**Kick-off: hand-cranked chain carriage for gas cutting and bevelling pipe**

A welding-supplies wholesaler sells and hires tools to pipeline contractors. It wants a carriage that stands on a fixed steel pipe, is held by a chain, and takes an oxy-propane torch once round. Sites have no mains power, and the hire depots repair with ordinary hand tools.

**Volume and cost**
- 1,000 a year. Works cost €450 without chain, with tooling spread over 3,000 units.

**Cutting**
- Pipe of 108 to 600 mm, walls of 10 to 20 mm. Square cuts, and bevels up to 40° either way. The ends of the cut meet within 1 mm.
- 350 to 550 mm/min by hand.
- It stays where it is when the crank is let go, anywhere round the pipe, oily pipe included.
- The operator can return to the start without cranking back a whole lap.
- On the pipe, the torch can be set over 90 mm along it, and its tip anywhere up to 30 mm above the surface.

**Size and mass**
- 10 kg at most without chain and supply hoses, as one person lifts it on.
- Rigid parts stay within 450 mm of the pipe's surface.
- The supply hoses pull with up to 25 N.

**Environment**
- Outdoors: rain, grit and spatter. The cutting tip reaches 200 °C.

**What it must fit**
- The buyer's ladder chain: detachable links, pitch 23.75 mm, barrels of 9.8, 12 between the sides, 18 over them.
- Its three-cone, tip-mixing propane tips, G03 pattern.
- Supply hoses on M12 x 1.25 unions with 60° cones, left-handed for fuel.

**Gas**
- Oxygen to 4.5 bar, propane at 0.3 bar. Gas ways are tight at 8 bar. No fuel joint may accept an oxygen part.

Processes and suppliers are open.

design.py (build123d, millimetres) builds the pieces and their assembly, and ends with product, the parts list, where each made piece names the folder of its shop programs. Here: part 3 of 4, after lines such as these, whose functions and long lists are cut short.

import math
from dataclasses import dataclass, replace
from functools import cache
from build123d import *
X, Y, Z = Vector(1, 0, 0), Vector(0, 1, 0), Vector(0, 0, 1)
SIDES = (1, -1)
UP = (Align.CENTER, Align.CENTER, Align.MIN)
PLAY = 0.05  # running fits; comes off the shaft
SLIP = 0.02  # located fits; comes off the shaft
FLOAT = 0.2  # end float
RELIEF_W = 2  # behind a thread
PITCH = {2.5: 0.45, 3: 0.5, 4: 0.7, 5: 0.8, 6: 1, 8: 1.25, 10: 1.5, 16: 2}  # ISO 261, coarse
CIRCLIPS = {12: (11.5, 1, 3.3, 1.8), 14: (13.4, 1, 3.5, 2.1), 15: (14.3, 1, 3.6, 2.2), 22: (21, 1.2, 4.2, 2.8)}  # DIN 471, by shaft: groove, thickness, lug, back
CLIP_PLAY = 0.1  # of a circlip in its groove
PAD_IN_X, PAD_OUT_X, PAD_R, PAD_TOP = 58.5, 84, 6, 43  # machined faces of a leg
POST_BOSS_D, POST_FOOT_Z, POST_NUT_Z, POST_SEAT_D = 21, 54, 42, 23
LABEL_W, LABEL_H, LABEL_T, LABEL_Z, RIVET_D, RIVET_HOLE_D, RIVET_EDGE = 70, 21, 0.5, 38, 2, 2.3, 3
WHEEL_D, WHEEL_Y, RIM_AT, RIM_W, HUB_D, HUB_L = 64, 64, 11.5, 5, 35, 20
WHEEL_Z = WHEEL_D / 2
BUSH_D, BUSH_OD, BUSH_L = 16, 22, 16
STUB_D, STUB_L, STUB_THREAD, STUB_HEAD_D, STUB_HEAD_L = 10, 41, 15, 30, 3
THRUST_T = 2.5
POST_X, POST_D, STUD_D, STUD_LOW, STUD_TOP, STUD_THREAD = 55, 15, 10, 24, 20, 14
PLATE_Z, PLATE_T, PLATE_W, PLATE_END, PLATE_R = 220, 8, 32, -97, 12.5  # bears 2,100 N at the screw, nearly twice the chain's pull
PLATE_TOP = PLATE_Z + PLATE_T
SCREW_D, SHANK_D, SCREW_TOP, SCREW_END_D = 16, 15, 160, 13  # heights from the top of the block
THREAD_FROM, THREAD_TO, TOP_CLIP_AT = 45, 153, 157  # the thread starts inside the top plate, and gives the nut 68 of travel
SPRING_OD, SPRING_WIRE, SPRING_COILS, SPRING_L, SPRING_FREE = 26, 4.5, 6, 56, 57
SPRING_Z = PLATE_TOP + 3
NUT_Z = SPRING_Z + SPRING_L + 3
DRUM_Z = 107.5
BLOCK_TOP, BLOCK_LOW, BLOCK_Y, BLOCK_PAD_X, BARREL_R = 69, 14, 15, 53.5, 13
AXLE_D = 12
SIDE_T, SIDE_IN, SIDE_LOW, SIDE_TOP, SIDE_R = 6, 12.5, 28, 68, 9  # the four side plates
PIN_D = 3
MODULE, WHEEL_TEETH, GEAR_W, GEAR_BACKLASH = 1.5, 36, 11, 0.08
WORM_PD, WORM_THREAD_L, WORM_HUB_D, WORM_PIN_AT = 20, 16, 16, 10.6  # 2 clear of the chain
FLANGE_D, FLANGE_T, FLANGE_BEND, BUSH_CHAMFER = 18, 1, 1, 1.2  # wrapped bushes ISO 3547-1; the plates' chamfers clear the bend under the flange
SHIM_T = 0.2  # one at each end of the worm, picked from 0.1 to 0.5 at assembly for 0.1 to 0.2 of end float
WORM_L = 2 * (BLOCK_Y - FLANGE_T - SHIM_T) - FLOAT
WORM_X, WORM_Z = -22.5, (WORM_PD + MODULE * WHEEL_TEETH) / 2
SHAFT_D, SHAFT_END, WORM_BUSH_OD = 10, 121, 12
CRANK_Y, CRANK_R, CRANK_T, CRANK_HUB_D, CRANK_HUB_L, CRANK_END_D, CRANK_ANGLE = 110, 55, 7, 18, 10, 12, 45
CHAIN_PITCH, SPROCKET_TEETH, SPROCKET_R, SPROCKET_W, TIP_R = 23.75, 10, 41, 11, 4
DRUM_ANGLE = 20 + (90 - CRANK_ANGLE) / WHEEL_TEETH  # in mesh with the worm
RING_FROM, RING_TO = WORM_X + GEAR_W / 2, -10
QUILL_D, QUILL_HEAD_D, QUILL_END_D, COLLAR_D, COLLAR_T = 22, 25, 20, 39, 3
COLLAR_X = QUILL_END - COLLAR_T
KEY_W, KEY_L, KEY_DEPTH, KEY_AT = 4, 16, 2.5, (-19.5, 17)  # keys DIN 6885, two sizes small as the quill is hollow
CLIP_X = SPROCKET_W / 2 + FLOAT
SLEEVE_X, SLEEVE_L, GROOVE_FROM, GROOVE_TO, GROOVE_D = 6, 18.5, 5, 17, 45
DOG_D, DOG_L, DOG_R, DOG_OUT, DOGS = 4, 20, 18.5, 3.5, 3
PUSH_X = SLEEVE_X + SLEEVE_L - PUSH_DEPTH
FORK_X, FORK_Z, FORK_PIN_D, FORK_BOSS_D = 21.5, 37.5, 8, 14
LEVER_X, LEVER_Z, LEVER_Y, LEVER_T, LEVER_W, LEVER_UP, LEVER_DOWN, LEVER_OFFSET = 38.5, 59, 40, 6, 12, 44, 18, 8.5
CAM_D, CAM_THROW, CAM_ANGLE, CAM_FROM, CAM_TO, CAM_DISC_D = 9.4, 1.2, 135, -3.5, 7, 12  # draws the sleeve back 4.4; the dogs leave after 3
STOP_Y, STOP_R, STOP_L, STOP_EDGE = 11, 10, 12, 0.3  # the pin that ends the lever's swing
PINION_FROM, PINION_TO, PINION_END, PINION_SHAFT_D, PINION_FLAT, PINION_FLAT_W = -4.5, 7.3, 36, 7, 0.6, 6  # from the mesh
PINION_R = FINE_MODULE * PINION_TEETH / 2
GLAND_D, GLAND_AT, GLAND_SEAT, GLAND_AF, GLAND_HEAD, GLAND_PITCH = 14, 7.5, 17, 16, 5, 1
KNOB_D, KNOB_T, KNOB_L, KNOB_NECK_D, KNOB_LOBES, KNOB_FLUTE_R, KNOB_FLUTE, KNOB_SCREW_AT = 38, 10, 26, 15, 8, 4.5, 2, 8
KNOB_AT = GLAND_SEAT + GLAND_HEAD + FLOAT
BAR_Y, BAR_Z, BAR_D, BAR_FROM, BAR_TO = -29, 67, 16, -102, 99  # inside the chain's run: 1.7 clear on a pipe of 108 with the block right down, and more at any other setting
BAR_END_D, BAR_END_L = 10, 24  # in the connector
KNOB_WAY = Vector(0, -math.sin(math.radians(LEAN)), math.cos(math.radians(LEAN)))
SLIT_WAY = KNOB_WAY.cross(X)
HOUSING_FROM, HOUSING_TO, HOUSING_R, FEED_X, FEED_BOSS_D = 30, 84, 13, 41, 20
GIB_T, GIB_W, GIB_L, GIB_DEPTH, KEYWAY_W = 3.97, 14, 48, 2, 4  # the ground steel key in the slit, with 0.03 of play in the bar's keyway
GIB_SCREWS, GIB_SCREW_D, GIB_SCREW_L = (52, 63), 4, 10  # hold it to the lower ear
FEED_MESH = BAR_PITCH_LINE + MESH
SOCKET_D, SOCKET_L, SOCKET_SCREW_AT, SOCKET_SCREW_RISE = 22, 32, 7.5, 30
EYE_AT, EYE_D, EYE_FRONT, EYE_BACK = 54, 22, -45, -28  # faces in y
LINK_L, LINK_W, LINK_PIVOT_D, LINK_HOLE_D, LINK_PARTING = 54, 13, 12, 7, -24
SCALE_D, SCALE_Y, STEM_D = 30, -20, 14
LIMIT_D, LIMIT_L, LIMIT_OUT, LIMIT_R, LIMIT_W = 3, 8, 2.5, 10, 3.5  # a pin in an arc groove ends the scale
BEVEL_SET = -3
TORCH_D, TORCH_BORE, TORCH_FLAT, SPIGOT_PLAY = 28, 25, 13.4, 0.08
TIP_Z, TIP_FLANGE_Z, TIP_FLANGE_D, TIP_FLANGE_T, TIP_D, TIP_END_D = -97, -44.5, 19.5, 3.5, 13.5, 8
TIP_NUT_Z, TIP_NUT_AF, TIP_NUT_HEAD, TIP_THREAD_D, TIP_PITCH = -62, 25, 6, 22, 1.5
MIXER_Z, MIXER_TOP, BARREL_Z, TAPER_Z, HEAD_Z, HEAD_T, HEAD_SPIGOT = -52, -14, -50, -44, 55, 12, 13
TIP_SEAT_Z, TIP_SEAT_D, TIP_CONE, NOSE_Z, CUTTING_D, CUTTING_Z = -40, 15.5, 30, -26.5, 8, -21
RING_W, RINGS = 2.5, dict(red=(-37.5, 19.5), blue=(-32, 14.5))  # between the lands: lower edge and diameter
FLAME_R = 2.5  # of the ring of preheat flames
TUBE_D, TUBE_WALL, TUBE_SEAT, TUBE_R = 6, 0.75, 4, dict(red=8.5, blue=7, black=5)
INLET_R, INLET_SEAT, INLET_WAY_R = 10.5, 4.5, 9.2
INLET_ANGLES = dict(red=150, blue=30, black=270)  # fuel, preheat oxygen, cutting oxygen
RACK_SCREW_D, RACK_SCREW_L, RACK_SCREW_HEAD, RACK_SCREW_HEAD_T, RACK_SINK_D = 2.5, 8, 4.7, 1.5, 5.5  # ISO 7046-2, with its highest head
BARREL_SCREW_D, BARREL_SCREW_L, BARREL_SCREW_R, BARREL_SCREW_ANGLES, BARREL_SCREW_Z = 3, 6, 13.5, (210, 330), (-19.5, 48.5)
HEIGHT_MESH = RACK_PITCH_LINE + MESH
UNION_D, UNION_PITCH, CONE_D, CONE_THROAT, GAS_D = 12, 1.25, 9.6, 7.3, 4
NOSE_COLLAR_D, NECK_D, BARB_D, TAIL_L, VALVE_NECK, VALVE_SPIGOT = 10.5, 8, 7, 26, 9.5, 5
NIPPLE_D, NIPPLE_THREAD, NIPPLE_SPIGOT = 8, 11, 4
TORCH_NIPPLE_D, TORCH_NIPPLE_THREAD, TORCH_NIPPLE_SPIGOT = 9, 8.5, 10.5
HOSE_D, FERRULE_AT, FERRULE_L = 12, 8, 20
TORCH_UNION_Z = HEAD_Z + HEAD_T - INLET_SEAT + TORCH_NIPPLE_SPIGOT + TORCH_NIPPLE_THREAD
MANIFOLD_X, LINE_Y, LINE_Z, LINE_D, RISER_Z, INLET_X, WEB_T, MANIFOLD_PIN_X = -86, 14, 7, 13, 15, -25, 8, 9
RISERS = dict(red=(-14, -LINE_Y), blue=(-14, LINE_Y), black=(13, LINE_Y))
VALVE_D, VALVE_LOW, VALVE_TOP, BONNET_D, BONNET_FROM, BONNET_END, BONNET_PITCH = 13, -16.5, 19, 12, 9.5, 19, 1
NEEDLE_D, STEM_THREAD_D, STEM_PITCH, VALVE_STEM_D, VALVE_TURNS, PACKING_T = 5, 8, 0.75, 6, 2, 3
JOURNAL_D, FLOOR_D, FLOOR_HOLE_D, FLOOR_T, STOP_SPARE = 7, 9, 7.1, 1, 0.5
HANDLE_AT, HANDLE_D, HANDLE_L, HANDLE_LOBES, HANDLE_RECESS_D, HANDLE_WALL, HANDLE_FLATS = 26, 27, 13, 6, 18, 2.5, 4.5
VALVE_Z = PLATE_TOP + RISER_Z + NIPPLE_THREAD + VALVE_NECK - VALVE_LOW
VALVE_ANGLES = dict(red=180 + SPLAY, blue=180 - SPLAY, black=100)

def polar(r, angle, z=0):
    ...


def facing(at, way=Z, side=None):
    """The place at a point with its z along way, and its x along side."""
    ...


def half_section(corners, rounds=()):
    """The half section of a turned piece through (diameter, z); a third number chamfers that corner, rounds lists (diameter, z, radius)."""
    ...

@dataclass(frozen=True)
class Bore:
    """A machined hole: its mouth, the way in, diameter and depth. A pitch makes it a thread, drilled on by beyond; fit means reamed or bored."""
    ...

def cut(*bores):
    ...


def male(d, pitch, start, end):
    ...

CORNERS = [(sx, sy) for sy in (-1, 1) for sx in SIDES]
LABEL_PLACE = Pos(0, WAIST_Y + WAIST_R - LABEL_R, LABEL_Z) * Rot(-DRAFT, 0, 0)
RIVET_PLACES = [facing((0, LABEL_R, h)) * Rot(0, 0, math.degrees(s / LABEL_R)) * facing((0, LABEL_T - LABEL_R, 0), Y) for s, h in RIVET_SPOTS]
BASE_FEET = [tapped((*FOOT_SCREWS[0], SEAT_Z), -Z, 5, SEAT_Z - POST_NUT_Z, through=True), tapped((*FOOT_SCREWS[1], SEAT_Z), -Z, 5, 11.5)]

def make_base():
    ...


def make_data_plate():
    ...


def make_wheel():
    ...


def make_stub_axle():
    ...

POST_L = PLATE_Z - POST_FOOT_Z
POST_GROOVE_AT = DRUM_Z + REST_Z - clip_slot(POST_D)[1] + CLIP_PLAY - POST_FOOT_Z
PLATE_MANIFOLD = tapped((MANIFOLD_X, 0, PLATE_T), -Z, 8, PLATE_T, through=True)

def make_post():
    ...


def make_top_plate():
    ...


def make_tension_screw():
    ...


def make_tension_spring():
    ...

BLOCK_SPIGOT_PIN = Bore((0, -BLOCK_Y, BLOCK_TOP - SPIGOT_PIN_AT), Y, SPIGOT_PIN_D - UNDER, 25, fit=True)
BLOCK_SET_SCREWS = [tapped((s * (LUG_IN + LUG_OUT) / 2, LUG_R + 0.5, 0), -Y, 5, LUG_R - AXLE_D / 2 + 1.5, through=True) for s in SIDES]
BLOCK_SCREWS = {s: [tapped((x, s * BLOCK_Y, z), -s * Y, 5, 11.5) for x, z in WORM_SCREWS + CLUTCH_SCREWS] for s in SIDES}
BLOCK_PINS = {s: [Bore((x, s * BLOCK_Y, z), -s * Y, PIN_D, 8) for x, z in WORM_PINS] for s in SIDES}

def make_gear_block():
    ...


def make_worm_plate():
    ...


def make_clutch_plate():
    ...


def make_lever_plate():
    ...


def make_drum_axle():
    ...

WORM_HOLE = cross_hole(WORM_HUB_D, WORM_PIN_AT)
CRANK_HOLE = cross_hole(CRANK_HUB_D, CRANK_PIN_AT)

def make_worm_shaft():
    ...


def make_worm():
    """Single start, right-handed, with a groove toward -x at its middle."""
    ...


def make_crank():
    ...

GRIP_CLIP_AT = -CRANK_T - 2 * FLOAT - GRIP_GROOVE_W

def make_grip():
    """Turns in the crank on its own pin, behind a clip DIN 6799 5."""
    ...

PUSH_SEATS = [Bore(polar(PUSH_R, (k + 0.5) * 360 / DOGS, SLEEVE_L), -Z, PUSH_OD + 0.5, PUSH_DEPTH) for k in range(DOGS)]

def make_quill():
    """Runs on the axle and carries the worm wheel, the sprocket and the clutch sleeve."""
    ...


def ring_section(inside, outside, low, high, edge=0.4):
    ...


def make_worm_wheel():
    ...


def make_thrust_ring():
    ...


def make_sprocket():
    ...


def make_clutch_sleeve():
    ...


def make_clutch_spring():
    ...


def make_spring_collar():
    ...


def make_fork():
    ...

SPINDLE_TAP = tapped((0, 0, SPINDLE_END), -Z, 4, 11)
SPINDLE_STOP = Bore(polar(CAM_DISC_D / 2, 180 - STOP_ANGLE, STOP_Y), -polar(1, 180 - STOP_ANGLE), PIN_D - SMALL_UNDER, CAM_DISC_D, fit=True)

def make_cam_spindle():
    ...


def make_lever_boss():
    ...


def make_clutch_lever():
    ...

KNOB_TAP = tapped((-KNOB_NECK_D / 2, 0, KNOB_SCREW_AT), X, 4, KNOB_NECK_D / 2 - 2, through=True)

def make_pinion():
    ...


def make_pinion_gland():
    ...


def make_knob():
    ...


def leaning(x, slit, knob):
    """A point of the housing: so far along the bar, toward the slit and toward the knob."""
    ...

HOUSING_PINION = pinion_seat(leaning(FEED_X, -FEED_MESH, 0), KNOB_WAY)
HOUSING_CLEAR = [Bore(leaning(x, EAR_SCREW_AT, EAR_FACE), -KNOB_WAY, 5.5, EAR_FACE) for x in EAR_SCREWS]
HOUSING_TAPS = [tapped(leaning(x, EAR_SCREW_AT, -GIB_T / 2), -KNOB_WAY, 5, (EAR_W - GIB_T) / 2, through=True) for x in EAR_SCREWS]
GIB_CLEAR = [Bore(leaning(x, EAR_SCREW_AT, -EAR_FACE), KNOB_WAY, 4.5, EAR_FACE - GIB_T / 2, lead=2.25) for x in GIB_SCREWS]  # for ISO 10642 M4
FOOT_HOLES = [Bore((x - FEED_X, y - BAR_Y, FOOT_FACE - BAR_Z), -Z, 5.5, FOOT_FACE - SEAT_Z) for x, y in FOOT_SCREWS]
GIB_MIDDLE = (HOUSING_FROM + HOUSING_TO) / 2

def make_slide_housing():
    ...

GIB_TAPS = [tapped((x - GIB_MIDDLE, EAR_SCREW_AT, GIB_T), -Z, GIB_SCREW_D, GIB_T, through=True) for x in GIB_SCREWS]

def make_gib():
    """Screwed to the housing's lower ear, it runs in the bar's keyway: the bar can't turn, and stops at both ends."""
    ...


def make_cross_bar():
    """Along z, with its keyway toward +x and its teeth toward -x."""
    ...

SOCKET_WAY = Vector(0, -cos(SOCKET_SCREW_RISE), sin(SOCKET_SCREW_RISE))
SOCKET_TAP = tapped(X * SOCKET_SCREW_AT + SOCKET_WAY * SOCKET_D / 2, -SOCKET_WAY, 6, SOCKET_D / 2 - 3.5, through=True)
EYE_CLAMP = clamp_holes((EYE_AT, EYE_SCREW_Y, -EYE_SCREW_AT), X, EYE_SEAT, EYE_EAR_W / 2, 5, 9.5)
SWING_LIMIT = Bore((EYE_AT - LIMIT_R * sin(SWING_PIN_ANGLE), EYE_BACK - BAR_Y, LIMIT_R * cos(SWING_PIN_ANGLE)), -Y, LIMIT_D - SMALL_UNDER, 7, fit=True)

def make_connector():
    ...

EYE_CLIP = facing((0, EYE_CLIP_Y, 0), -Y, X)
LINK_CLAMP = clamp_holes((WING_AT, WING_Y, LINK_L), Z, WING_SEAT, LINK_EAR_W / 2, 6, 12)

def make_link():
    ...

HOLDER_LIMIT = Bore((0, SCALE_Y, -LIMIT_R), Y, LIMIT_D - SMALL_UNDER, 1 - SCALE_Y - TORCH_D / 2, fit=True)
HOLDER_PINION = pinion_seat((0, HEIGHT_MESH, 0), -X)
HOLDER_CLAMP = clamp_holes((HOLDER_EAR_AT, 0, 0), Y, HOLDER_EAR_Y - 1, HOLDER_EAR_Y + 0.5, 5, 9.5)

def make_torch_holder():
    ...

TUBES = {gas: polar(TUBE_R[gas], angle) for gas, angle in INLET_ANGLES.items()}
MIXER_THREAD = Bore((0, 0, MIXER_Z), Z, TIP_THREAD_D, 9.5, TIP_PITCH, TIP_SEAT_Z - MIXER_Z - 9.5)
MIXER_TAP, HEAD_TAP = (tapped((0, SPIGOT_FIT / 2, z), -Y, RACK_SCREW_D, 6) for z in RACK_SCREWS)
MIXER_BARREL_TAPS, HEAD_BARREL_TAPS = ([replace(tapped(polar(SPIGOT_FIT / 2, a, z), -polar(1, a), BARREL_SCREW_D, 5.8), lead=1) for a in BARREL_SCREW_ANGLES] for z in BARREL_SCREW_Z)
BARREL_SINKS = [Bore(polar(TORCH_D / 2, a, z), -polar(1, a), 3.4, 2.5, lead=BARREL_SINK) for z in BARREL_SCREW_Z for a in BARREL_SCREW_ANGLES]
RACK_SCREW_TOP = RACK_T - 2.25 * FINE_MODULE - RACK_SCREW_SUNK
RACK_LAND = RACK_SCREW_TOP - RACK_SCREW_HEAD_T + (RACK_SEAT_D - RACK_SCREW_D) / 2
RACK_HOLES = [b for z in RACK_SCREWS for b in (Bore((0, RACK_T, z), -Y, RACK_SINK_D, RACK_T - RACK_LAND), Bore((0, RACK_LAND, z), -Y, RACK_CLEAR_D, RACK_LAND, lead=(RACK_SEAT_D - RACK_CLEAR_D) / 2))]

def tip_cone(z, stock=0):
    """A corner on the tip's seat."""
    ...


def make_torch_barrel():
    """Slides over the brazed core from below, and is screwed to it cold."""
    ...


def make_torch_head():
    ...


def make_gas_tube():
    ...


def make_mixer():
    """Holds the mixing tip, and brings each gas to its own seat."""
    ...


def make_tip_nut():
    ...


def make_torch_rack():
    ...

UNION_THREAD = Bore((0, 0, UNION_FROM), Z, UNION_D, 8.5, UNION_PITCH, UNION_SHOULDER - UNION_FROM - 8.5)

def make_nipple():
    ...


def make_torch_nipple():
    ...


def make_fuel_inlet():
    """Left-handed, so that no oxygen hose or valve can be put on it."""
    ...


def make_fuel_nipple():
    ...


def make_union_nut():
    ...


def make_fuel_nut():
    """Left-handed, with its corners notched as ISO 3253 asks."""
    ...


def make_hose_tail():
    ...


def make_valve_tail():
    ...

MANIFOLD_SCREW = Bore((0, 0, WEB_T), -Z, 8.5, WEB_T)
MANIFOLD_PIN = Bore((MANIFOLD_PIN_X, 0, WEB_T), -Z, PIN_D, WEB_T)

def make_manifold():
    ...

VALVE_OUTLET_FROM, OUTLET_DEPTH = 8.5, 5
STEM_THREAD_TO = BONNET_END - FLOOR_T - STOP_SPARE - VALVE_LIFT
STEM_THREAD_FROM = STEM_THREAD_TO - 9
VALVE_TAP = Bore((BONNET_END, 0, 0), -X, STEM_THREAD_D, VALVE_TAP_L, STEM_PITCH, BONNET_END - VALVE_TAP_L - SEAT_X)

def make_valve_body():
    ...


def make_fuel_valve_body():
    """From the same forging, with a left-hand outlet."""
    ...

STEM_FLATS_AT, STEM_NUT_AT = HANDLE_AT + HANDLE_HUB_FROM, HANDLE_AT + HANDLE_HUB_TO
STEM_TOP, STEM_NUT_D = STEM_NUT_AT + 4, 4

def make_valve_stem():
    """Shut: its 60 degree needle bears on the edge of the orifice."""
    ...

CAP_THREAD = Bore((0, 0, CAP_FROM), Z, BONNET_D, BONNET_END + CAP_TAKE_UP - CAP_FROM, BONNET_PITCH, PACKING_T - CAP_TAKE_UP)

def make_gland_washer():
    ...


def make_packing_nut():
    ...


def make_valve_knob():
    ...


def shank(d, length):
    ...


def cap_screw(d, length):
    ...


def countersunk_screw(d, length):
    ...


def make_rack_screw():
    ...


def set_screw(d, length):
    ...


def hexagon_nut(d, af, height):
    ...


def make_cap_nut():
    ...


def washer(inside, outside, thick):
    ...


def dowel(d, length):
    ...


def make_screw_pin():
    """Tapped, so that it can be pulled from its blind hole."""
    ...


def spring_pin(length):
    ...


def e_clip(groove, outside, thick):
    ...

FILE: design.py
def circlip(shaft):
    groove, thick, lug, back = CIRCLIPS[shaft]
    inner, (hole, lug_w, gap) = groove / 2, (2, 4, 3.6) if shaft > 17 else (1.7, 3.4, 3.3)
    across, off_centre = (gap + lug_w) / 2, round(back / 5, 1)
    with BuildPart() as ring:
        with BuildSketch():
            with Locations((0, off_centre)):
                Circle(inner + back - off_centre)
            with Locations((0, -0.6 * inner)):
                Rectangle(gap + 2 * lug_w, inner + lug, align=(Align.CENTER, Align.MAX))
            Circle(inner + lug, mode=Mode.INTERSECT)
            Circle(inner, mode=Mode.SUBTRACT)
            Rectangle(gap, 2 * shaft, align=(Align.CENTER, Align.MAX), mode=Mode.SUBTRACT)
            with Locations(*((s * across, -round(math.sqrt((inner + lug - hole) ** 2 - across**2), 1)) for s in SIDES)):
                Circle(hole / 2, mode=Mode.SUBTRACT)
        extrude(amount=thick)
    return ring.part


def make_key():
    with BuildPart() as key:
        with BuildSketch():
            SlotOverall(KEY_L, KEY_W)
        extrude(amount=KEY_W)
    return key.part


def make_wheel_bush():
    with BuildPart() as bush:
        revolve(ring_section(BUSH_D, BUSH_OD, 0, BUSH_L), Axis.Z)
    return bush.part


def make_worm_bush():
    with BuildPart() as bush:
        revolve(half_section([(SHAFT_D, -SIDE_T), (WORM_BUSH_OD, -SIDE_T, 0.3), (WORM_BUSH_OD, 0), (FLANGE_D, 0), (FLANGE_D, FLANGE_T), (SHAFT_D, FLANGE_T)],
                             rounds=[(WORM_BUSH_OD, 0, FLANGE_BEND), (SHAFT_D, FLANGE_T, FLANGE_BEND + FLANGE_T)]), Axis.Z)
    return bush.part


def wings(span, height, lobe, root, root_low, root_high, thick):
    for s in SIDES:
        centre = Vector(s * (span / 2 - lobe), height - lobe)
        with BuildSketch(Plane.XZ) as wing:
            with Locations(centre):
                Circle(lobe)
            ends = [Vector(s * root, z) for z in (root_low, root_high)]
            touch = []
            for end, turn in zip(ends, (s, -s)):
                away = end - centre
                touch.append(centre + away.normalized().rotate(Axis.Z, turn * math.degrees(math.acos(lobe / away.length))) * lobe)
            Polygon(*[ends[0], touch[0], centre, touch[1], ends[1]][::s], align=None)
        blade = Solid.extrude(Pos(0, thick / 2, 0) * wing.sketch.face(), (0, -thick, 0))
        add(blade.fillet(thick / 3, [e for e in blade.edges() if abs(abs(e.center().Y) - thick / 2) < 0.01 and abs(e.center().X) > root + 0.01]))


def make_wing_nut():
    with BuildPart() as nut:
        revolve(half_section([(0, 0), (30, 0, 0.6), (25, 18, 1), (0, 18)]), Axis.Z)
        wings(78, 31, 10.5, 10, 0.5, 13, 7)
        Cylinder(SCREW_D / 2, 40, align=UP, mode=Mode.SUBTRACT)
    return nut.part


def make_wing_screw():
    with BuildPart() as screw:
        revolve(half_section([*shank(6, 16), (6, 0), (11, 0), (11, 16, 1), (0, 16)]), Axis.Z)
        wings(35, 28, 6, 3, 9, 14, 3)
    return screw.part


def make_drive_rivet():
    """As driven: its ridges, 2.15 across, are squeezed into the hole."""
    with BuildPart() as rivet:
        revolve(half_section([(0, -4), (RIVET_D, -4, 0.3), (RIVET_D, 0), (3.5, 0), (3.5, 1.2), (0, 1.2)], rounds=[(3.5, 1.2, 1.1)]), Axis.Z)
    return rivet.part


def make_ferrule():
    """As crimped on hose and tail."""
    d = HOSE_D + 0.8
    with BuildPart() as ferrule:
        revolve(half_section([(BARB_D, 0), (d, 0), (d, FERRULE_L - 2), (d + 0.8, FERRULE_L), (HOSE_D + 0.8, FERRULE_L), (HOSE_D, FERRULE_L - 2), (HOSE_D, 0.6), (BARB_D, 0.6)], rounds=[(d, 0, 0.9)]), Axis.Z)
        with PolarLocations(d / 2 + 1.8, 8):
            with Locations((0, 0, 3)):
                Cylinder(2, FERRULE_L - 7, align=UP, mode=Mode.SUBTRACT)
    return ferrule.part


def make_cutting_tip():
    """A copper shell on a splined brass core, drawn as one. Four jets of preheat oxygen cross the fuel's groove and draw it into their
    mixing bores; at 4.5 bar they pass 0.9 g/s, against 0.16 bar at most in the splines, so the fuel's 0.3 bar is never turned back."""
    fuel, preheat = RINGS["red"][0], RINGS["blue"][0]
    flange_top, taper, mixed, splines, skirt = TIP_FLANGE_Z + TIP_FLANGE_T, TIP_Z + 24, TIP_FLANGE_Z - 6, TIP_Z + 7, TIP_Z + 1.2
    grooves = [corner for z in (fuel, preheat) for corner in (tip_cone(z), (7, z), (7, z + RING_W), tip_cone(z + RING_W))]
    with BuildPart() as tip:
        revolve(half_section([(1.3, skirt), (6.2, skirt), (6.2, TIP_Z), (TIP_END_D, TIP_Z, 0.3), (TIP_D, taper), (TIP_D, TIP_FLANGE_Z), (TIP_FLANGE_D, TIP_FLANGE_Z), (TIP_FLANGE_D, flange_top),
                              tip_cone(flange_top), *grooves, tip_cone(NOSE_Z), (3, NOSE_Z), (3, taper + 6), (1.3, taper)]), Axis.Z)
        revolve(half_section([(4, splines), (6.2, splines), (11, taper), (11, mixed), (6, mixed), (6, taper)]), Axis.Z, mode=Mode.SUBTRACT)
        with PolarLocations(FLAME_R, 12):
            with Locations((0, 0, TIP_Z)):
                Box(1.1, 0.7, splines + 1 - TIP_Z, align=UP, mode=Mode.SUBTRACT)
        for at in (polar(4.5, 90 * k) for k in range(4)):
            cut(Bore(at + Z * preheat, -Z, 0.5, preheat - fuel - RING_W), Bore(at + Z * fuel, -Z, 1.8, fuel - mixed))
    return tip.part


# ---------------------------------------------------------------- the carriage

if __name__ == "__main__":
    block = Pos(0, 0, DRUM_Z)
    stubs = [facing((sx * (PAD_OUT_X + THRUST_T), sy * WHEEL_Y, WHEEL_Z), sx * X, Z) for sx, sy in CORNERS]
    faces = {-1: block * facing((0, -BLOCK_Y, 0), -Y, X), 1: block * facing((0, BLOCK_Y + SIDE_T, 0), -Y, X)}
    drum = block * facing((0, 0, 0), X, Y) * Rot(0, 0, DRUM_ANGLE)
    worm = block * Pos(WORM_X, 0, WORM_Z) * Rot(0, -CRANK_ANGLE, 0) * facing((0, 0, 0), Y, X)
    cranks = [worm * facing((0, 0, -CRANK_Y), -Z, X), worm * Pos(0, 0, CRANK_Y)]
    grips = [crank * Pos(0, CRANK_R, CRANK_T + FLOAT) for crank in cranks]
    spindle = block * facing((LEVER_X, 0, LEVER_Z), Y, Z)
    lever = block * facing((LEVER_X, LEVER_Y, LEVER_Z), Y, -X)
    slide = Pos(FEED_X, BAR_Y, BAR_Z)
    connector = Pos(BAR_TO, BAR_Y, BAR_Z)
    link = Pos(BAR_TO + EYE_AT, 0, BAR_Z)
    holder = link * Pos(0, 0, LINK_L) * Rot(0, BEVEL_SET, 0)
    pinions = [slide * facing(SLIT_WAY * -FEED_MESH, KNOB_WAY, SLIT_WAY), holder * facing((0, HEIGHT_MESH, 0), -X, -Y)]
    manifold = Pos(MANIFOLD_X, 0, PLATE_TOP)
    gases = list(RISERS)
    risers = [manifold * Pos(*RISERS[gas], RISER_Z + NIPPLE_THREAD) for gas in gases]
    inlets = [manifold * facing((INLET_X - NIPPLE_THREAD, s * LINE_Y, LINE_Z), -X) for s in SIDES]
    valves = [facing((MANIFOLD_X + RISERS[gas][0], RISERS[gas][1], VALVE_Z), Z, polar(1, VALVE_ANGLES[gas])) for gas in gases]
    stems = [valve * facing((0, 0, 0), X, Z) for valve in valves]
    torch_unions = [holder * Pos(polar(INLET_R, INLET_ANGLES[gas], TORCH_UNION_Z)) for gas in gases]
    hose_ends = [valve * Pos(0, 0, VALVE_TOP) for valve in valves] + torch_unions
    fuel_unions, oxygen_unions = [hose_ends[0], hose_ends[3], risers[0]], hose_ends[1:3] + hose_ends[4:] + risers[1:]

    def head_of(bore, proud=0):
        """The place of a screw or pin that goes into this hole."""
        return facing(Vector(bore.at) - bore.along * proud, -bore.along)

    wheel, stub, wheel_bush, post, worm_plate, crank, grip = make_wheel(), make_stub_axle(), make_wheel_bush(), make_post(), make_worm_plate(), make_crank(), make_grip()
    pinion, gland, knob, push_spring, gas_tube = make_pinion(), make_pinion_gland(), make_knob(), make_clutch_spring(), make_gas_tube()
    valve_body, valve_stem, valve_tail, packing_nut, valve_knob = make_valve_body(), make_valve_stem(), make_valve_tail(), make_packing_nut(), make_valve_knob()
    union_nut, hose_tail, ferrule, short_nipple, torch_nipple = make_union_nut(), make_hose_tail(), make_ferrule(), make_nipple(), make_torch_nipple()
    m10_washer, m10_nut, m5_screw, short_pin, long_pin = washer(10.5, 20, 2), hexagon_nut(10, 16, 8.4), cap_screw(5, 16), spring_pin(12), spring_pin(16)

    assembly = Compound(children=[
        Pos() * make_base(),  # Base-1
        LABEL_PLACE * make_data_plate(),  # Data plate-1
        *[LABEL_PLACE * place * make_drive_rivet() for place in RIVET_PLACES],  # Drive rivet
        *[place * stub for place in stubs],  # Stub axle
        *[place * Pos(0, 0, FLOAT) * wheel for place in stubs],  # Wheel
        *[place * Pos(0, 0, FLOAT + (HUB_L - BUSH_L) / 2) * wheel_bush for place in stubs],  # Wheel bush
        *[place * Pos(0, 0, -THRUST_T) * washer(10.5, 30, THRUST_T) for place in stubs],  # Thrust washer
        *[facing((sx * PAD_IN_X, sy * WHEEL_Y, WHEEL_Z), -sx * X) * m10_washer for sx, sy in CORNERS],  # Washer
        *[facing((sx * (PAD_IN_X - 2), sy * WHEEL_Y, WHEEL_Z), -sx * X, Z) * m10_nut for sx, sy in CORNERS],  # Nut
        *[Pos(s * POST_X, 0, POST_FOOT_Z) * post for s in SIDES],  # Post
        *[facing((s * POST_X, 0, POST_NUT_Z), -Z) * m10_washer for s in SIDES],  # Washer
        *[facing((s * POST_X, 0, POST_NUT_Z - 2), -Z) * m10_nut for s in SIDES],  # Nut
        *[Pos(s * POST_X, 0, POST_FOOT_Z + POST_GROOVE_AT) * circlip(POST_D) for s in SIDES],  # Stop ring
        Pos(0, 0, PLATE_Z) * make_top_plate(),  # Top plate-1
        *[Pos(s * POST_X, 0, PLATE_TOP) * m10_washer for s in SIDES],  # Washer
        *[Pos(s * POST_X, 0, PLATE_TOP + 2) * make_cap_nut() for s in SIDES],  # Cap nut
        *[Pos(0, 0, z) * washer(17, 30, 3) for z in (PLATE_TOP, SPRING_Z + SPRING_L)],  # Spring seat
        Pos(0, 0, SPRING_Z) * make_tension_spring(),  # Tension spring-1
        Pos(0, 0, NUT_Z) * make_wing_nut(),  # Wing nut-1
        block * make_gear_block(),  # Gear block-1
        block * Pos(0, 0, BLOCK_TOP) * make_tension_screw(),  # Tension screw-1
        block * facing(BLOCK_SPIGOT_PIN.at, Y) * make_screw_pin(),  # Screw pin-1
        block * Pos(0, 0, BLOCK_TOP + TOP_CLIP_AT) * e_clip(10, 20, 1.2),  # Screw clip-1
        *[faces[s] * worm_plate for s in (-1, 1)],  # Worm plate
        faces[-1] * make_clutch_plate(),  # Clutch plate-1

        faces[1] * make_lever_plate(),  # Lever plate-1
        *[block * head_of(bore, SIDE_T) * m5_screw for s in (-1, 1) for bore in BLOCK_SCREWS[s]],  # Plate screw
        *[block * head_of(bore, SIDE_T - 0.5) * short_pin for s in (-1, 1) for bore in BLOCK_PINS[s]],  # Locating pin
        *[block * facing((WORM_X, s * BLOCK_Y, WORM_Z), -s * Y) * make_worm_bush() for s in (-1, 1)],  # Worm bush
        worm * make_worm_shaft(),  # Worm shaft-1
        worm * make_worm(),  # Worm-1
        worm * head_of(WORM_HOLE) * long_pin,  # Cross pin-1
        *[worm * facing((0, 0, s * WORM_L / 2), s * Z) * washer(SHAFT_D, WORM_HUB_D, SHIM_T) for s in (-1, 1)],  # Worm shim
        *[place * crank for place in cranks],  # Crank
        *[place * head_of(CRANK_HOLE, -1) * long_pin for place in cranks],  # Cross pin
        *[place * grip for place in grips],  # Grip
        *[place * Pos(0, 0, GRIP_CLIP_AT + 0.05) * e_clip(5, 11, 0.7) for place in grips],  # Grip clip
        drum * make_drum_axle(),  # Drum axle-1
        *[block * head_of(bore, 8 + (AXLE_D - PLAY) / 2 - Vector(bore.at).Y) * set_screw(5, 8) for bore in BLOCK_SET_SCREWS],  # Axle set screw
        drum * make_quill(),  # Quill-1
        *[drum * facing((QUILL_D / 2 - KEY_DEPTH, 0, at), X, Z) * make_key() for at in KEY_AT],  # Key
        drum * Pos(0, 0, WORM_X) * make_worm_wheel(),  # Worm wheel-1
        drum * Pos(0, 0, RING_FROM) * make_thrust_ring(),  # Thrust ring-1
        drum * make_sprocket(),  # Sprocket-1
        drum * Pos(0, 0, CLIP_X + CLIP_PLAY / 2) * circlip(QUILL_D),  # Circlip-1
        drum * Pos(0, 0, SLEEVE_X) * make_clutch_sleeve(),  # Clutch sleeve-1
        *[drum * Pos(polar(DOG_R, k * 360 / DOGS, SLEEVE_X - DOG_OUT)) * dowel(DOG_D, DOG_L) for k in range(DOGS)],  # Clutch dog
        *[drum * Pos(seat.at.X, seat.at.Y, PUSH_X) * push_spring for seat in PUSH_SEATS],  # Clutch spring
        drum * Pos(0, 0, COLLAR_X) * make_spring_collar(),  # Spring collar-1
        block * Pos(FORK_X, 0, FORK_Z) * make_fork(),  # Fork-1
        block * facing((FORK_X, -20, FORK_Z), Y) * dowel(FORK_PIN_D, 40),  # Fork pin-1
        spindle * make_cam_spindle(),  # Cam spindle-1
        spindle * head_of(SPINDLE_STOP, STOP_R - CAM_DISC_D / 2 - STOP_L) * dowel(PIN_D, STOP_L),  # Stop pin-1
        spindle * Pos(0, 0, BLOCK_Y) * make_lever_boss(),  # Lever boss-1
        lever * make_clutch_lever(),  # Clutch lever-1
        lever * Pos(0, 0, LEVER_T) * countersunk_screw(4, 12),  # Lever screw-1
        slide * make_slide_housing(),  # Slide housing-1
        *[slide * head_of(bore) * m5_screw for bore in FOOT_HOLES],  # Foot screw
        slide * facing(leaning(GIB_MIDDLE, 0, -GIB_T / 2), KNOB_WAY, X) * make_gib(),  # Gib-1
        *[slide * head_of(bore) * countersunk_screw(GIB_SCREW_D, GIB_SCREW_L) for bore in GIB_CLEAR],  # Gib screw
        *[slide * head_of(bore) * m5_screw for bore in HOUSING_CLEAR],  # Clamp screw
        slide * facing((0, 0, 0), X, SLIT_WAY) * make_cross_bar(),  # Cross bar-1
        *[place * pinion for place in pinions],  # Pinion
        *[place * gland for place in pinions],  # Pinion gland
        *[place * Pos(0, 0, KNOB_AT) * knob for place in pinions],  # Knob
        *[place * facing((PINION_FLAT - PINION_SHAFT_D / 2 - 5, 0, KNOB_AT + KNOB_SCREW_AT), -X) * set_screw(4, 5) for place in pinions],  # Knob screw
        connector * make_connector(),  # Connector-1
        connector * head_of(SOCKET_TAP, 10 + (BAR_END_D - SLIP - SOCKET_D) / 2) * cap_screw(6, 10),  # Connector screw-1
        connector * head_of(EYE_CLAMP[1]) * cap_screw(5, 14),  # Eye screw-1
        link * make_link(),  # Link-1
        link * EYE_CLIP * Pos(0, 0, CLIP_PLAY / 2) * circlip(LINK_PIVOT_D),  # Pivot clip-1
        link * Pos(LINK_CLAMP[1].at) * Rot(0, 0, 55) * make_wing_screw(),  # Wing screw-1
        holder * facing(Vector(HOLDER_LIMIT.at) - Y * LIMIT_OUT, Y) * dowel(LIMIT_D, LIMIT_L),  # Limit pin-1
        connector * facing(Vector(SWING_LIMIT.at) + Y * LIMIT_OUT, -Y) * dowel(LIMIT_D, LIMIT_L),  # Limit pin-2
        holder * make_torch_holder(),  # Torch holder-1
        holder * EYE_CLIP * Pos(0, 0, CLIP_PLAY / 2) * circlip(STEM_D),  # Stem clip-1
        holder * head_of(HOLDER_CLAMP[1]) * m5_screw,  # Clamp screw-3
        holder * make_torch_barrel(),  # Torch barrel-1
        *[holder * head_of(bore, BARREL_SCREW_R - TORCH_D / 2) * countersunk_screw(BARREL_SCREW_D, BARREL_SCREW_L) for bore in BARREL_SINKS],  # Barrel screw
        holder * make_torch_head(),  # Torch head-1
        holder * make_mixer(),  # Mixer-1
        *[holder * Pos(TUBES[gas] + Z * (MIXER_TOP - TUBE_SEAT)) * gas_tube for gas in gases],  # Gas tube
        torch_unions[0] * make_fuel_nipple(),  # Fuel nipple-1
        *[place * torch_nipple for place in torch_unions[1:]],  # Torch nipple
        holder * Pos(0, TORCH_FLAT, 0) * make_torch_rack(),  # Torch rack-1
        *[holder * Pos(0, TORCH_FLAT, 0) * head_of(bore, RACK_SCREW_TOP - RACK_LAND) * make_rack_screw() for bore in RACK_HOLES[1::2]],  # Rack screw
        holder * make_cutting_tip(),  # Cutting tip-1
        holder * make_tip_nut(),  # Tip nut-1
        manifold * make_manifold(),  # Manifold-1
        manifold * head_of(MANIFOLD_SCREW) * cap_screw(8, 16),  # Manifold screw-1
        manifold * head_of(MANIFOLD_PIN, -1) * short_pin,  # Locating pin-5
        *[place * short_nipple for place in risers[1:] + inlets[:1]],  # Nipple
        *[place * make_fuel_inlet() for place in (inlets[1], risers[0])],  # Fuel inlet
        *[place * valve_tail for place in risers],  # Valve tail
        valves[0] * make_fuel_valve_body(),  # Fuel valve body-1
        *[place * valve_body for place in valves[1:]],  # Valve body
        *[place * valve_stem for place in stems],  # Valve stem
        *[place * Pos(0, 0, BONNET_END - FLOOR_T) * make_gland_washer() for place in stems],  # Gland washer
        *[place * Pos(0, 0, BONNET_END) * washer(JOURNAL_D - PLAY, CAP_THREAD.core, PACKING_T) for place in stems],  # Packing
        *[place * packing_nut for place in stems],  # Packing nut
        stems[0] * Pos(0, 0, HANDLE_AT) * valve_knob,  # Fuel knob-1
        stems[1] * Pos(0, 0, HANDLE_AT) * valve_knob,  # Preheat knob-1
        stems[2] * Pos(0, 0, HANDLE_AT) * valve_knob,  # Cutting knob-1
        *[place * Pos(0, 0, STEM_NUT_AT) * hexagon_nut(4, 7, 3.2) for place in stems],  # Knob nut
        *[place * make_fuel_nut() for place in fuel_unions],  # Fuel nut
        *[place * union_nut for place in oxygen_unions],  # Union nut
        *[place * hose_tail for place in hose_ends],  # Hose tail
        *[place * Pos(0, 0, FERRULE_AT) * ferrule for place in hose_ends],  # Ferrule
    ])

    STEEL, SHAFT, BRASS, CAST_BRASS, CAST_ALU, ALU = "free-cutting steel 11SMnPb30", "steel C45", "brass C360", "brass CC754S", "aluminium A356", "aluminium 6061-T6"
    PAINT = "#b4b7b8 paint"

    def made(material, finish, *threads, folder=None):
        return dict(material=material, finish=finish, folder=folder, **({"threads": [t.thread if isinstance(t, Bore) else t for t in threads]} if threads else {}))

    def bought(name, material, finish, grams, **more):
        return dict(bought=name, material=material, finish=finish, grams=grams, **more)

    def on_z(d, pitch, start, end):
        return male(d, pitch, (0, 0, start), (0, 0, end))

    def copies(name, *numbers):
        return [f"{name}-{n}" for n in numbers]

    def put(names, way=None, travel=30, **more):
        step = {"put": [names] if isinstance(names, str) else names, **more}
        return {**step, "from": list(way), "travel": travel} if way else step

    def group(name, *steps):
        return {"group": name, "steps": list(steps)}

    def way_of(place, local=Z):
        return (place * Pos(local)).position - place.position

    def joint(name, kind, on, moves, place, local=Z, **more):
        return dict(name=name, type=kind, on=on, moves=moves, at=list(place.position), axis=list(way_of(place, local)), **more)

    valve_threads = (VALVE_TAP, on_z(UNION_D, UNION_PITCH, VALVE_OUTLET_FROM + RELIEF_W, VALVE_TOP), male(BONNET_D, BONNET_PITCH, (BONNET_FROM + RELIEF_W, 0, 0), (BONNET_END, 0, 0)))
    pieces = {
        "Base": made(CAST_ALU, PAINT, *BASE_FEET),
        "Data plate": made("aluminium 5052-H32", "#23262e paint"),
        "Stub axle": made(STEEL, "zinc steel", on_z(STUB_D, PITCH[10], -STUB_L, STUB_THREAD - STUB_L)),
        "Wheel": made(STEEL, "zinc steel"),
        "Post": made(SHAFT, "chrome", on_z(STUD_D, PITCH[10], -STUD_LOW, STUD_THREAD - STUD_LOW), on_z(STUD_D, PITCH[10], POST_L + STUD_TOP - STUD_THREAD, POST_L + STUD_TOP)),
        "Top plate": made("structural steel S355", "zinc steel", PLATE_MANIFOLD),
        "Tension spring": made("spring steel", "zinc steel"),
        "Tension screw": made(STEEL, "zinc steel", on_z(SCREW_D, PITCH[16], THREAD_FROM, THREAD_TO)),
        "Gear block": made(CAST_ALU, PAINT, *BLOCK_SCREWS[1], *BLOCK_SCREWS[-1], *BLOCK_SET_SCREWS),
        "Worm plate": made(ALU, PAINT),
        "Clutch plate": made(ALU, PAINT),
        "Lever plate": made(ALU, PAINT),
        "Worm shaft": made(SHAFT, "zinc steel"),
        "Worm": made(SHAFT, "blackened steel"),
        "Crank": made(ALU, PAINT),
        "Grip": made(STEEL, "satin chrome"),
        "Drum axle": made(SHAFT, "steel"),
        "Quill": made(BRASS, "brass"),
        "Worm wheel": made("phosphor bronze", "bronze"),
        "Thrust ring": made(BRASS, "brass"),
        "Sprocket": made(SHAFT, "blackened steel"),
        "Clutch sleeve": made(BRASS, "brass"),
        "Clutch spring": made("spring steel", "steel"),
        "Spring collar": made(STEEL, "blackened steel"),
        "Fork": made("alloy steel 42CrMo4", "zinc steel"),
        "Cam spindle": made(SHAFT, "blackened steel", SPINDLE_TAP),
        "Lever boss": made(ALU, PAINT),
        "Clutch lever": made(ALU, PAINT),
        "Slide housing": made(CAST_ALU, PAINT, HOUSING_PINION[0], *HOUSING_TAPS),
        "Gib": made("mild steel S235", "blackened steel", *GIB_TAPS),
        "Cross bar": made(SHAFT, "chrome"),
        "Pinion": made(SHAFT, "blackened steel"),
        "Pinion gland": made(BRASS, "brass", on_z(GLAND_D, GLAND_PITCH, GLAND_AT, GLAND_SEAT - 2)),
        "Knob": made(ALU, "aluminium", KNOB_TAP),
        "Connector": made(CAST_BRASS, "brass", SOCKET_TAP, EYE_CLAMP[2]),
        "Link": made(CAST_BRASS, "brass", LINK_CLAMP[2]),
        "Torch holder": made(CAST_ALU, "aluminium", HOLDER_PINION[0], HOLDER_CLAMP[2]),
        "Torch barrel": made(BRASS, "brass"),
        "Torch head": made(BRASS, "brass", HEAD_TAP, *HEAD_BARREL_TAPS),
        "Mixer": made(BRASS, "brass", MIXER_THREAD, MIXER_TAP, *MIXER_BARREL_TAPS),
        "Gas tube": made(BRASS, "brass"),  # acetylene allows 70% of copper at most
        "Torch nipple": made(BRASS, "brass", on_z(UNION_D, UNION_PITCH, -TORCH_NIPPLE_THREAD, 0)),
        "Torch rack": made("phosphor bronze", "bronze"),
        "Tip nut": made(BRASS, "brass", on_z(TIP_THREAD_D, TIP_PITCH, TIP_NUT_Z + TIP_NUT_HEAD + 2, TIP_FLANGE_Z)),
        "Manifold": made(CAST_BRASS, "brass"),
        "Nipple": made(BRASS, "brass", on_z(UNION_D, UNION_PITCH, -NIPPLE_THREAD, 0)),
        "Valve tail": made(BRASS, "brass"),
        "Valve body": made("brass CW617N", "brass", *valve_threads),
        "Valve stem": made(BRASS, "brass", on_z(STEM_THREAD_D, STEM_PITCH, STEM_THREAD_FROM, STEM_THREAD_TO), on_z(STEM_NUT_D, PITCH[STEM_NUT_D], STEM_NUT_AT - 0.5, STEM_TOP)),
        "Gland washer": made(BRASS, "brass"),
        "Packing nut": made(BRASS, "brass", CAP_THREAD),
        "Fuel knob": made("PA6-GF30", "#b8283c plastic", folder="valve_knob"),
        "Preheat knob": made("PA6-GF30", "#1d3f94 plastic", folder="valve_knob"),
        "Cutting knob": made("PA6-GF30", "black plastic", folder="valve_knob"),
        "Union nut": made(BRASS, "brass", UNION_THREAD),
        "Hose tail": made(BRASS, "brass"),
        # the union threads of these four are M12 x 1.25 LH
        "Fuel inlet": made(BRASS, "brass", on_z(UNION_D, UNION_PITCH, -NIPPLE_THREAD, 0)),
        "Fuel valve body": made("brass CW617N", "brass", *valve_threads),
        "Fuel nipple": made(BRASS, "brass", on_z(UNION_D, UNION_PITCH, -TORCH_NIPPLE_THREAD, 0)),
        "Fuel nut": made(BRASS, "brass", UNION_THREAD),
    }
    for name, piece in pieces.items():
        piece["folder"] = piece["folder"] or name.lower().replace(" ", "_")
    BLACK = "blackened steel"
    pieces |= {
        "Drive rivet": bought("grooved pin 2 x 4, round head, steel, ISO 8746", "mild steel", "zinc steel", 0.15),
        "Wheel bush": bought("sintered bronze bush 16 x 22 x 16", "sintered bronze SINT-A50, oil-soaked", "bronze", 18.9),
        "Thrust washer": bought("large washer ISO7093 M10, 30 x 2.5", "steel", "zinc steel", 12.2),
        "Washer": {"bought": "ISO7089 M10"},
        "Nut": {"bought": "ISO4032 M10"},
        "Cap nut": {"bought": "DIN1587 M10"},
        "Spring seat": {"bought": "ISO7089 M16"},
        "Wing nut": bought("cast wing nut M16, span 78", "malleable iron", "zinc steel", 100, threads=[Bore((0, 0, 0), Z, SCREW_D, 18, PITCH[16]).thread]),
        "Screw pin": bought("dowel pin ISO 8733 6 m6 x 24, tapped M4 for pulling", "steel", "bright steel", 4.5),
        "Screw clip": {"bought": "DIN6799 10"},
        "Plate screw": {"bought": "ISO4762 M5x16", "finish": BLACK},
        "Locating pin": bought("slotted spring pin ISO 8752 3 x 12, heavy duty", "spring steel", BLACK, 0.4, flexible=True),
        "Stop pin": bought("hardened dowel pin 3 m6 x 12, steel, ISO 8734", "hardened steel, 60 HRC", "ground steel", 0.7),
        "Cross pin": bought("slotted spring pin ISO 8752 3 x 16, heavy duty", "spring steel", BLACK, 0.5, flexible=True),
        "Worm bush": bought("flanged composite bush 10 x 12 x 7, flange 18", "mild steel strip with sintered bronze and PTFE lining", BLACK, 2.9),
        "Worm shim": bought("shim ring 10 x 16 x 0.2, steel, DIN 988", "steel", "bright steel", 0.2),
        "Grip clip": {"bought": "DIN6799 5", "finish": BLACK},
        "Axle set screw": {"bought": "ISO4026 M5x8", "finish": BLACK},
        "Key": bought("parallel key DIN6885 A 4 x 4 x 16, steel C45", "steel C45", "bright steel", 1.9),
        "Circlip": bought("shaft circlip DIN 471 22 x 1.2, groove 21 x 1.3", "spring steel", BLACK, 1.5, flexible=True),
        "Stop ring": bought("shaft circlip DIN 471 15 x 1, groove 14.3 x 1.1", "spring steel", BLACK, 0.7, flexible=True),
        "Stem clip": bought("shaft circlip DIN 471 14 x 1, groove 13.4 x 1.1", "spring steel", BLACK, 0.65, flexible=True),
        "Pivot clip": bought("shaft circlip DIN 471 12 x 1, groove 11.5 x 1.1", "spring steel", BLACK, 0.5, flexible=True),
        "Clutch dog": bought("hardened dowel pin 4 m6 x 20, steel, ISO 8734", "hardened steel, 60 HRC", "ground steel", 2),
        "Fork pin": bought("hardened dowel pin 8 m6 x 40, steel, ISO 8734", "hardened steel, 60 HRC", BLACK, 15.7),
        "Lever screw": {"bought": "ISO10642 M4x12", "finish": "zinc steel"},
        "Foot screw": {"bought": "ISO4762 M5x16", "finish": "zinc steel"},
        "Gib screw": {"bought": "ISO10642 M4x10", "finish": BLACK},
        "Clamp screw": {"bought": "ISO4762 M5x16", "finish": BLACK},
        "Knob screw": {"bought": "ISO4026 M4x5", "finish": BLACK},
        "Connector screw": {"bought": "ISO4762 M6x10", "finish": BLACK},
        "Eye screw": {"bought": "ISO4762 M5x14", "finish": BLACK},
        "Wing screw": bought("wing screw M6 x 16 with a long neck", "steel", "zinc steel", 22, threads=[on_z(6, PITCH[6], -16, 0)]),
        "Limit pin": bought("hardened dowel pin 3 m6 x 8, steel, ISO 8734", "hardened steel, 60 HRC", "ground steel", 0.4),
        "Rack screw": bought("countersunk screw with cross recess ISO 7046-2 M2.5 x 8, class 8.8, brass plated", "steel", "brass", 0.35, threads=[on_z(RACK_SCREW_D, PITCH[RACK_SCREW_D], -RACK_SCREW_L, -RACK_SCREW_HEAD_T)]),
        "Barrel screw": bought("countersunk socket screw ISO 10642 M3 x 6, class 8.8, brass plated", "steel", "brass", 0.4,
                               threads=[on_z(BARREL_SCREW_D, PITCH[BARREL_SCREW_D], -BARREL_SCREW_L, -0.62 * BARREL_SCREW_D)]),
        "Cutting tip": bought("three-cone tip-mixing propane cutting tip, G03 pattern, two-piece, no. 2, for walls of 10 to 20", "copper", "#3d4a52 tarnished copper", 53),
        "Manifold screw": {"bought": "ISO4762 M8x16", "finish": BLACK},
        "Packing": bought("PTFE stem packing ring, bore 7, outside 11", "PTFE", "white plastic", 0.4),  # sold 3.5 thick; drawn as its nut squeezes it, by 14%, onto stem and bonnet
        "Knob nut": {"bought": "ISO4032 M4"},
        "Ferrule": bought("brass crimp ferrule for hose of 12, 20 long", "brass C260", "brass", 2.8),
    }

    wheel_steps = []
    for n, place in enumerate(stubs, 1):
        out = way_of(place)
        wheel_steps += [group(f"wheel {n}", put(f"Wheel-{n}"), put(f"Wheel bush-{n}", out), put(f"Stub axle-{n}", out, 70), put(f"Thrust washer-{n}", -out, 50)),
                        put(f"@wheel {n}", out, 50), put(f"Washer-{n}", -out, 16), put(f"Nut-{n}", -out, 14)]

    def pinion_steps(n):
        out = way_of(pinions[n - 1])
        return [put(f"Pinion-{n}", out, 30), put(f"Pinion gland-{n}", out, 35), put(f"Knob-{n}", out, 20), put(f"Knob screw-{n}", way_of(pinions[n - 1], -X), 10)]

    def crank_steps(n):
        out = way_of(cranks[n - 1])
        return [group(f"crank {n}", put(f"Crank-{n}"), put(f"Grip-{n}", out, 15), put(f"Grip clip-{n}", way_of(grips[n - 1], -X), 12)),
                put(f"@crank {n}", out, 15), put(f"Cross pin-{n + 1}", way_of(cranks[n - 1], X), 20)]

    bodies = ["Fuel valve body-1", *copies("Valve body", 1, 2)]
    nuts = [name for n in (1, 2, 3) for name in (f"Fuel nut-{n}", *copies("Union nut", 2 * n - 1, 2 * n))]  # on the valves, on the torch, on the risers
    torch_nipples, manifold_nipples = ["Fuel nipple-1", *copies("Torch nipple", 1, 2)], [*copies("Nipple", 1, 2), "Fuel inlet-2", "Nipple-3", "Fuel inlet-1"]

    def valve_steps(n, knob_name):
        out = way_of(stems[n - 1])
        return [group(f"valve {n}", put(f"Valve tail-{n}"), put(nuts[n + 5], Z, 25), put(bodies[n - 1], Z, 10), put(f"Valve stem-{n}", out, 25), put(f"Gland washer-{n}", out, 25),
                      put(f"Packing-{n}", out, 25), put(f"Packing nut-{n}", out, 35), put(f"{knob_name}-1", out, 20), put(f"Knob nut-{n}", out, 8)), put(f"@valve {n}", Z, 60)]

    def hose_steps(n):
        out = way_of(hose_ends[n - 1])
        return [group(f"hose end {n}", put(f"Hose tail-{n}"), put(nuts[n - 1], out, 35), put(f"Ferrule-{n}", out, 22)), put(f"@hose end {n}", out, 12)]

    up, key_way = way_of(holder), way_of(drum, X)
    valve_knobs = ("Fuel knob", "Preheat knob", "Cutting knob")
    # Set screws, glands, the screws of lever, gib, barrel and rack, and the nuts of posts, axles and knobs get thread-locker; the posts' nuts take
    # 10 N m, the union nuts 6, the packing nuts 2. Gas parts are degreased, and get neither oil nor thread-locker on their wetted faces.
    order = [
        put("Base-1"),
        put("Data plate-1", Y, 20),
        *[put(f"Drive rivet-{n}", way_of(LABEL_PLACE * place), 8) for n, place in enumerate(RIVET_PLACES, 1)],
        *wheel_steps,
        group("cross slide", put("Slide housing-1"), put("Cross bar-1", X, 200), put("Gib-1", SLIT_WAY, 20), put(copies("Gib screw", 1, 2), -KNOB_WAY, 15)),
        put("@cross slide", Z, 20),
        put(copies("Foot screw", 1, 2), Z, 50),
        put(copies("Clamp screw", 1, 2), KNOB_WAY, 20),
        *pinion_steps(1),
        put(copies("Post", 1, 2), Z, 30),
        put(copies("Washer", 5, 6), -Z, 15),
        put(copies("Nut", 5, 6), -Z, 15),
        put(copies("Stop ring", 1, 2), Z, 125),
        group("sleeve", put("Clutch sleeve-1"), put(copies("Clutch dog", 1, 2, 3), -X, 20)),
        group("drum", put("Quill-1"), put("Key-1", key_way, 8), put("Worm wheel-1", X, 65), put("Thrust ring-1", X, 55), put("Sprocket-1", X, 45), put("Circlip-1", X, 30), put("Key-2", key_way, 8),
              put("@sleeve", X, 35), put(copies("Clutch spring", 1, 2, 3), X, 20), put("Spring collar-1", X, 8)),
        group("worm", put("Worm shaft-1"), put("Worm-1", Y, 140), put("Cross pin-1", way_of(worm, X), 20), put("Worm shim-1", -Y, 115), put("Worm shim-2", Y, 115)),
        group("cam", put("Cam spindle-1"), put("Stop pin-1", way_of(spindle, -SPINDLE_STOP.along), 12)),
        group("front bearing", put("Worm plate-1"), put("Worm bush-1", Y, 10)),
        group("rear bearing", put("Worm plate-2"), put("Worm bush-2", -Y, 10)),
        group("lever bearing", put("Lever plate-1"), put("Lever boss-1", Y, 10)),
        group("block", put("Gear block-1"), put("@worm", Y, 140), put("@front bearing", -Y, 115), put("@rear bearing", Y, 115),
              put(copies("Locating pin", 1, 2), -Y, 15), put(copies("Locating pin", 3, 4), Y, 15), put("Clutch plate-1", -Y, 10), put(copies("Plate screw", 1, 2, 3, 4), -Y, 20),
              put("Fork-1", Y, 50), put("@cam", Y, 25), put("@lever bearing", Y, 35), put(copies("Plate screw", 5, 6, 7, 8), Y, 20), put("Fork pin-1", -Y, 45),
              put("@drum", -Z, 70), put("Drum axle-1", X, 115), put(copies("Axle set screw", 1, 2), Y, 15), put("Clutch lever-1", Y, 10), put("Lever screw-1", Y, 15),
              *crank_steps(1), *crank_steps(2), put("Tension screw-1", Z, 20), put("Screw pin-1", -Y, 30)),
        put("@block", Z, 190),
        put("Top plate-1", Z, 120),
        put(copies("Washer", 7, 8), Z, 15),
        put(copies("Cap nut", 1, 2), Z, 15),
        put("Spring seat-1", Z, 110),
        put("Tension spring-1", Z, 110),
        put("Spring seat-2", Z, 55),
        put("Wing nut-1", Z, 50),
        put("Screw clip-1", -X, 18),
        group("connector", put("Connector-1"), put("Limit pin-2", Y, 30)),
        put("@connector", X, 30),
        put("Connector screw-1", SOCKET_WAY, 12),
        put("Link-1", Y, 20),
        put("Pivot clip-1", -Y, 8),
        put("Eye screw-1", X, 20),
        # the core's nine joints are brazed in the open with Ag 134, in one heat, in a jig that spaces and clocks head and mixer; the torch
        # is never heated again. The core is pickled, the tip's seat bored and its thread tapped, and the six screw holes are drilled and tapped
        # in line with the barrel's. It is washed and blown out, and barrel and rack are screwed on. Last of all, each gas way of the finished
        # torch is tested under water at 8 bar against the other two, with a blind tip in the seat
        group("torch core", put("Mixer-1"), put(copies("Gas tube", 1, 2, 3), up, 10), put("Torch head-1", up, 12), put(torch_nipples, up, 8)),
        group("torch", put("@torch core"), put("Torch barrel-1", -up, 112), *[put(f"Barrel screw-{n}", way_of(holder, -bore.along), 10) for n, bore in enumerate(BARREL_SINKS, 1)],
              put("Torch rack-1", Y, 8), put(copies("Rack screw", 1, 2), Y, 12)),
        group("holder", put("Torch holder-1"), put("Limit pin-1", -Y, 30), put("@torch", up, 75), *pinion_steps(2), put("Clamp screw-3", Y, 20), put("Cutting tip-1", -up, 20), put("Tip nut-1", -up, 55)),
        put("@holder", Y, 30),
        put("Stem clip-1", -Y, 8),
        put("Wing screw-1", Z, 20),
        group("manifold", put("Manifold-1"), put(manifold_nipples[:3], Z, 8), put(manifold_nipples[3:], -X, 8)),
        put("@manifold", Z, 10),
        put("Locating pin-5", Z, 30),
        put("Manifold screw-1", Z, 30),
        *[step for n, name in enumerate(valve_knobs, 1) for step in valve_steps(n, name)],
        *[step for n in range(1, 7) for step in hose_steps(n)],  # both ends are crimped on their hose at the bench, and the hose is fitted whole
    ]

    # There are no electrics. Oxygen at 2 to 4.5 bar and fuel at 0.3 bar enter the manifold; each of the three hoses
    # runs from its valve to the torch: red fuel, blue preheat oxygen, black cutting oxygen. They are 580 long: in a cut at full feed,
    # with the link within its stops, they bend on 39 or more. At its outer stop, with all right out and the holder tilted further, they are too short.
    HOSES = dict(red=("#d23c58", [(-100, -25, 357), (-95, -55, 383), (-69, -123, 407), (7, -190, 400), (87, -113, 354), (121, -34, 313), (130, -3, 272)]),
                 blue=("#15688c", [(-96, 8, 359), (-90, -16, 380), (-79, -61, 389), (-33, -164, 392), (65, -147, 350), (123, -56, 314), (144, -9, 280)]),
                 black=("#3a3b42", [(-75, 1, 356), (-80, -38, 373), (-63, -88, 376), (-15, -184, 364), (55, -200, 337), (104, -132, 308), (130, -39, 281)]))

    def hose(n, colour, points):
        start, end = (hose_ends[k] * Pos(0, 0, TAIL_L) for k in (n, n + 3))
        spots = [start.position, *map(Vector, points), end.position]
        through = [["frame" if k < 5 else "torch", list(spots[k]), list((spots[k + 1] - spots[k - 1]).normalized())] for k in range(1, len(spots) - 1)]
        return {"d": HOSE_D, "finish": f"{colour} rubber", "through": [["frame", list(start.position), list(Z)], *through, ["torch", list(end.position), list(-up)]]}

    def flow(gas, mouth, outlet, **valve):
        medium, bar = ("propane", 0.3) if gas == "red" else ("oxygen", 4.5)
        return {"of": medium, "bar": bar, "in": list((mouth * Pos(0, 0, -3)).position), "out": list(outlet.position), **valve}

    CHAIN_PULL = 1100  # N, both runs of the chain
    TURN = 360 / PITCH[16]  # degrees of the wing nut for a millimetre of lift
    ROLL = math.degrees(1 / PINION_R)  # degrees of a knob for a millimetre of its rack
    CHAIN_A_TURN = CHAIN_PITCH * SPROCKET_TEETH / WHEEL_TEETH
    tip = (holder * Pos(0, 0, TIP_Z)).position
    product = {
        "name": "Hand-cranked chain carriage for flame cutting and bevelling pipe",
        "yearly": 1000,
        "pieces": pieces,

        "bodies": {
            "frame": ["Base-1"],
            **{f"wheel {n}": [f"Wheel-{n}", f"Wheel bush-{n}"] for n in (1, 2, 3, 4)},
            "wing nut": ["Wing nut-1"],
            "block": ["Gear block-1", "Tension screw-1", "Screw pin-1", "Screw clip-1", *copies("Worm plate", 1, 2), "Clutch plate-1", "Lever plate-1", "Lever boss-1", *copies("Plate screw", *range(1, 9)),
                      *copies("Locating pin", 1, 2, 3, 4), *copies("Worm bush", 1, 2), "Drum axle-1", *copies("Axle set screw", 1, 2), "Fork pin-1"],
            "worm": ["Worm shaft-1", "Worm-1", *copies("Worm shim", 1, 2), *copies("Crank", 1, 2), *copies("Cross pin", 1, 2, 3)],
            **{f"grip {n}": [f"Grip-{n}", f"Grip clip-{n}"] for n in (1, 2)},
            "drum": ["Quill-1", *copies("Key", 1, 2), "Worm wheel-1", "Thrust ring-1", "Circlip-1", "Spring collar-1", *copies("Clutch spring", 1, 2, 3)],
            "sprocket": ["Sprocket-1"],
            "sleeve": ["Clutch sleeve-1", *copies("Clutch dog", 1, 2, 3)],
            "fork": ["Fork-1"],
            "lever": ["Cam spindle-1", "Stop pin-1", "Clutch lever-1", "Lever screw-1"],
            "feed knob": ["Pinion-1", "Knob-1", "Knob screw-1"],
            "bar": ["Cross bar-1", "Connector-1", "Limit pin-2", "Connector screw-1", "Eye screw-1"],
            "link": ["Link-1", "Pivot clip-1", "Wing screw-1"],
            "holder": ["Torch holder-1", "Stem clip-1", "Limit pin-1", "Pinion gland-2", "Clamp screw-3"],
            "height knob": ["Pinion-2", "Knob-2", "Knob screw-2"],
            "torch": ["Torch barrel-1", *copies("Barrel screw", 1, 2, 3, 4), "Torch head-1", "Mixer-1", *copies("Gas tube", 1, 2, 3), *torch_nipples, "Torch rack-1", *copies("Rack screw", 1, 2), "Cutting tip-1", "Tip nut-1",
                      *nuts[3:6], *copies("Hose tail", 4, 5, 6), *copies("Ferrule", 4, 5, 6)],
            **{name.lower(): [f"Valve stem-{n}", f"{name}-1", f"Knob nut-{n}"] for n, name in enumerate(valve_knobs, 1)},
        },
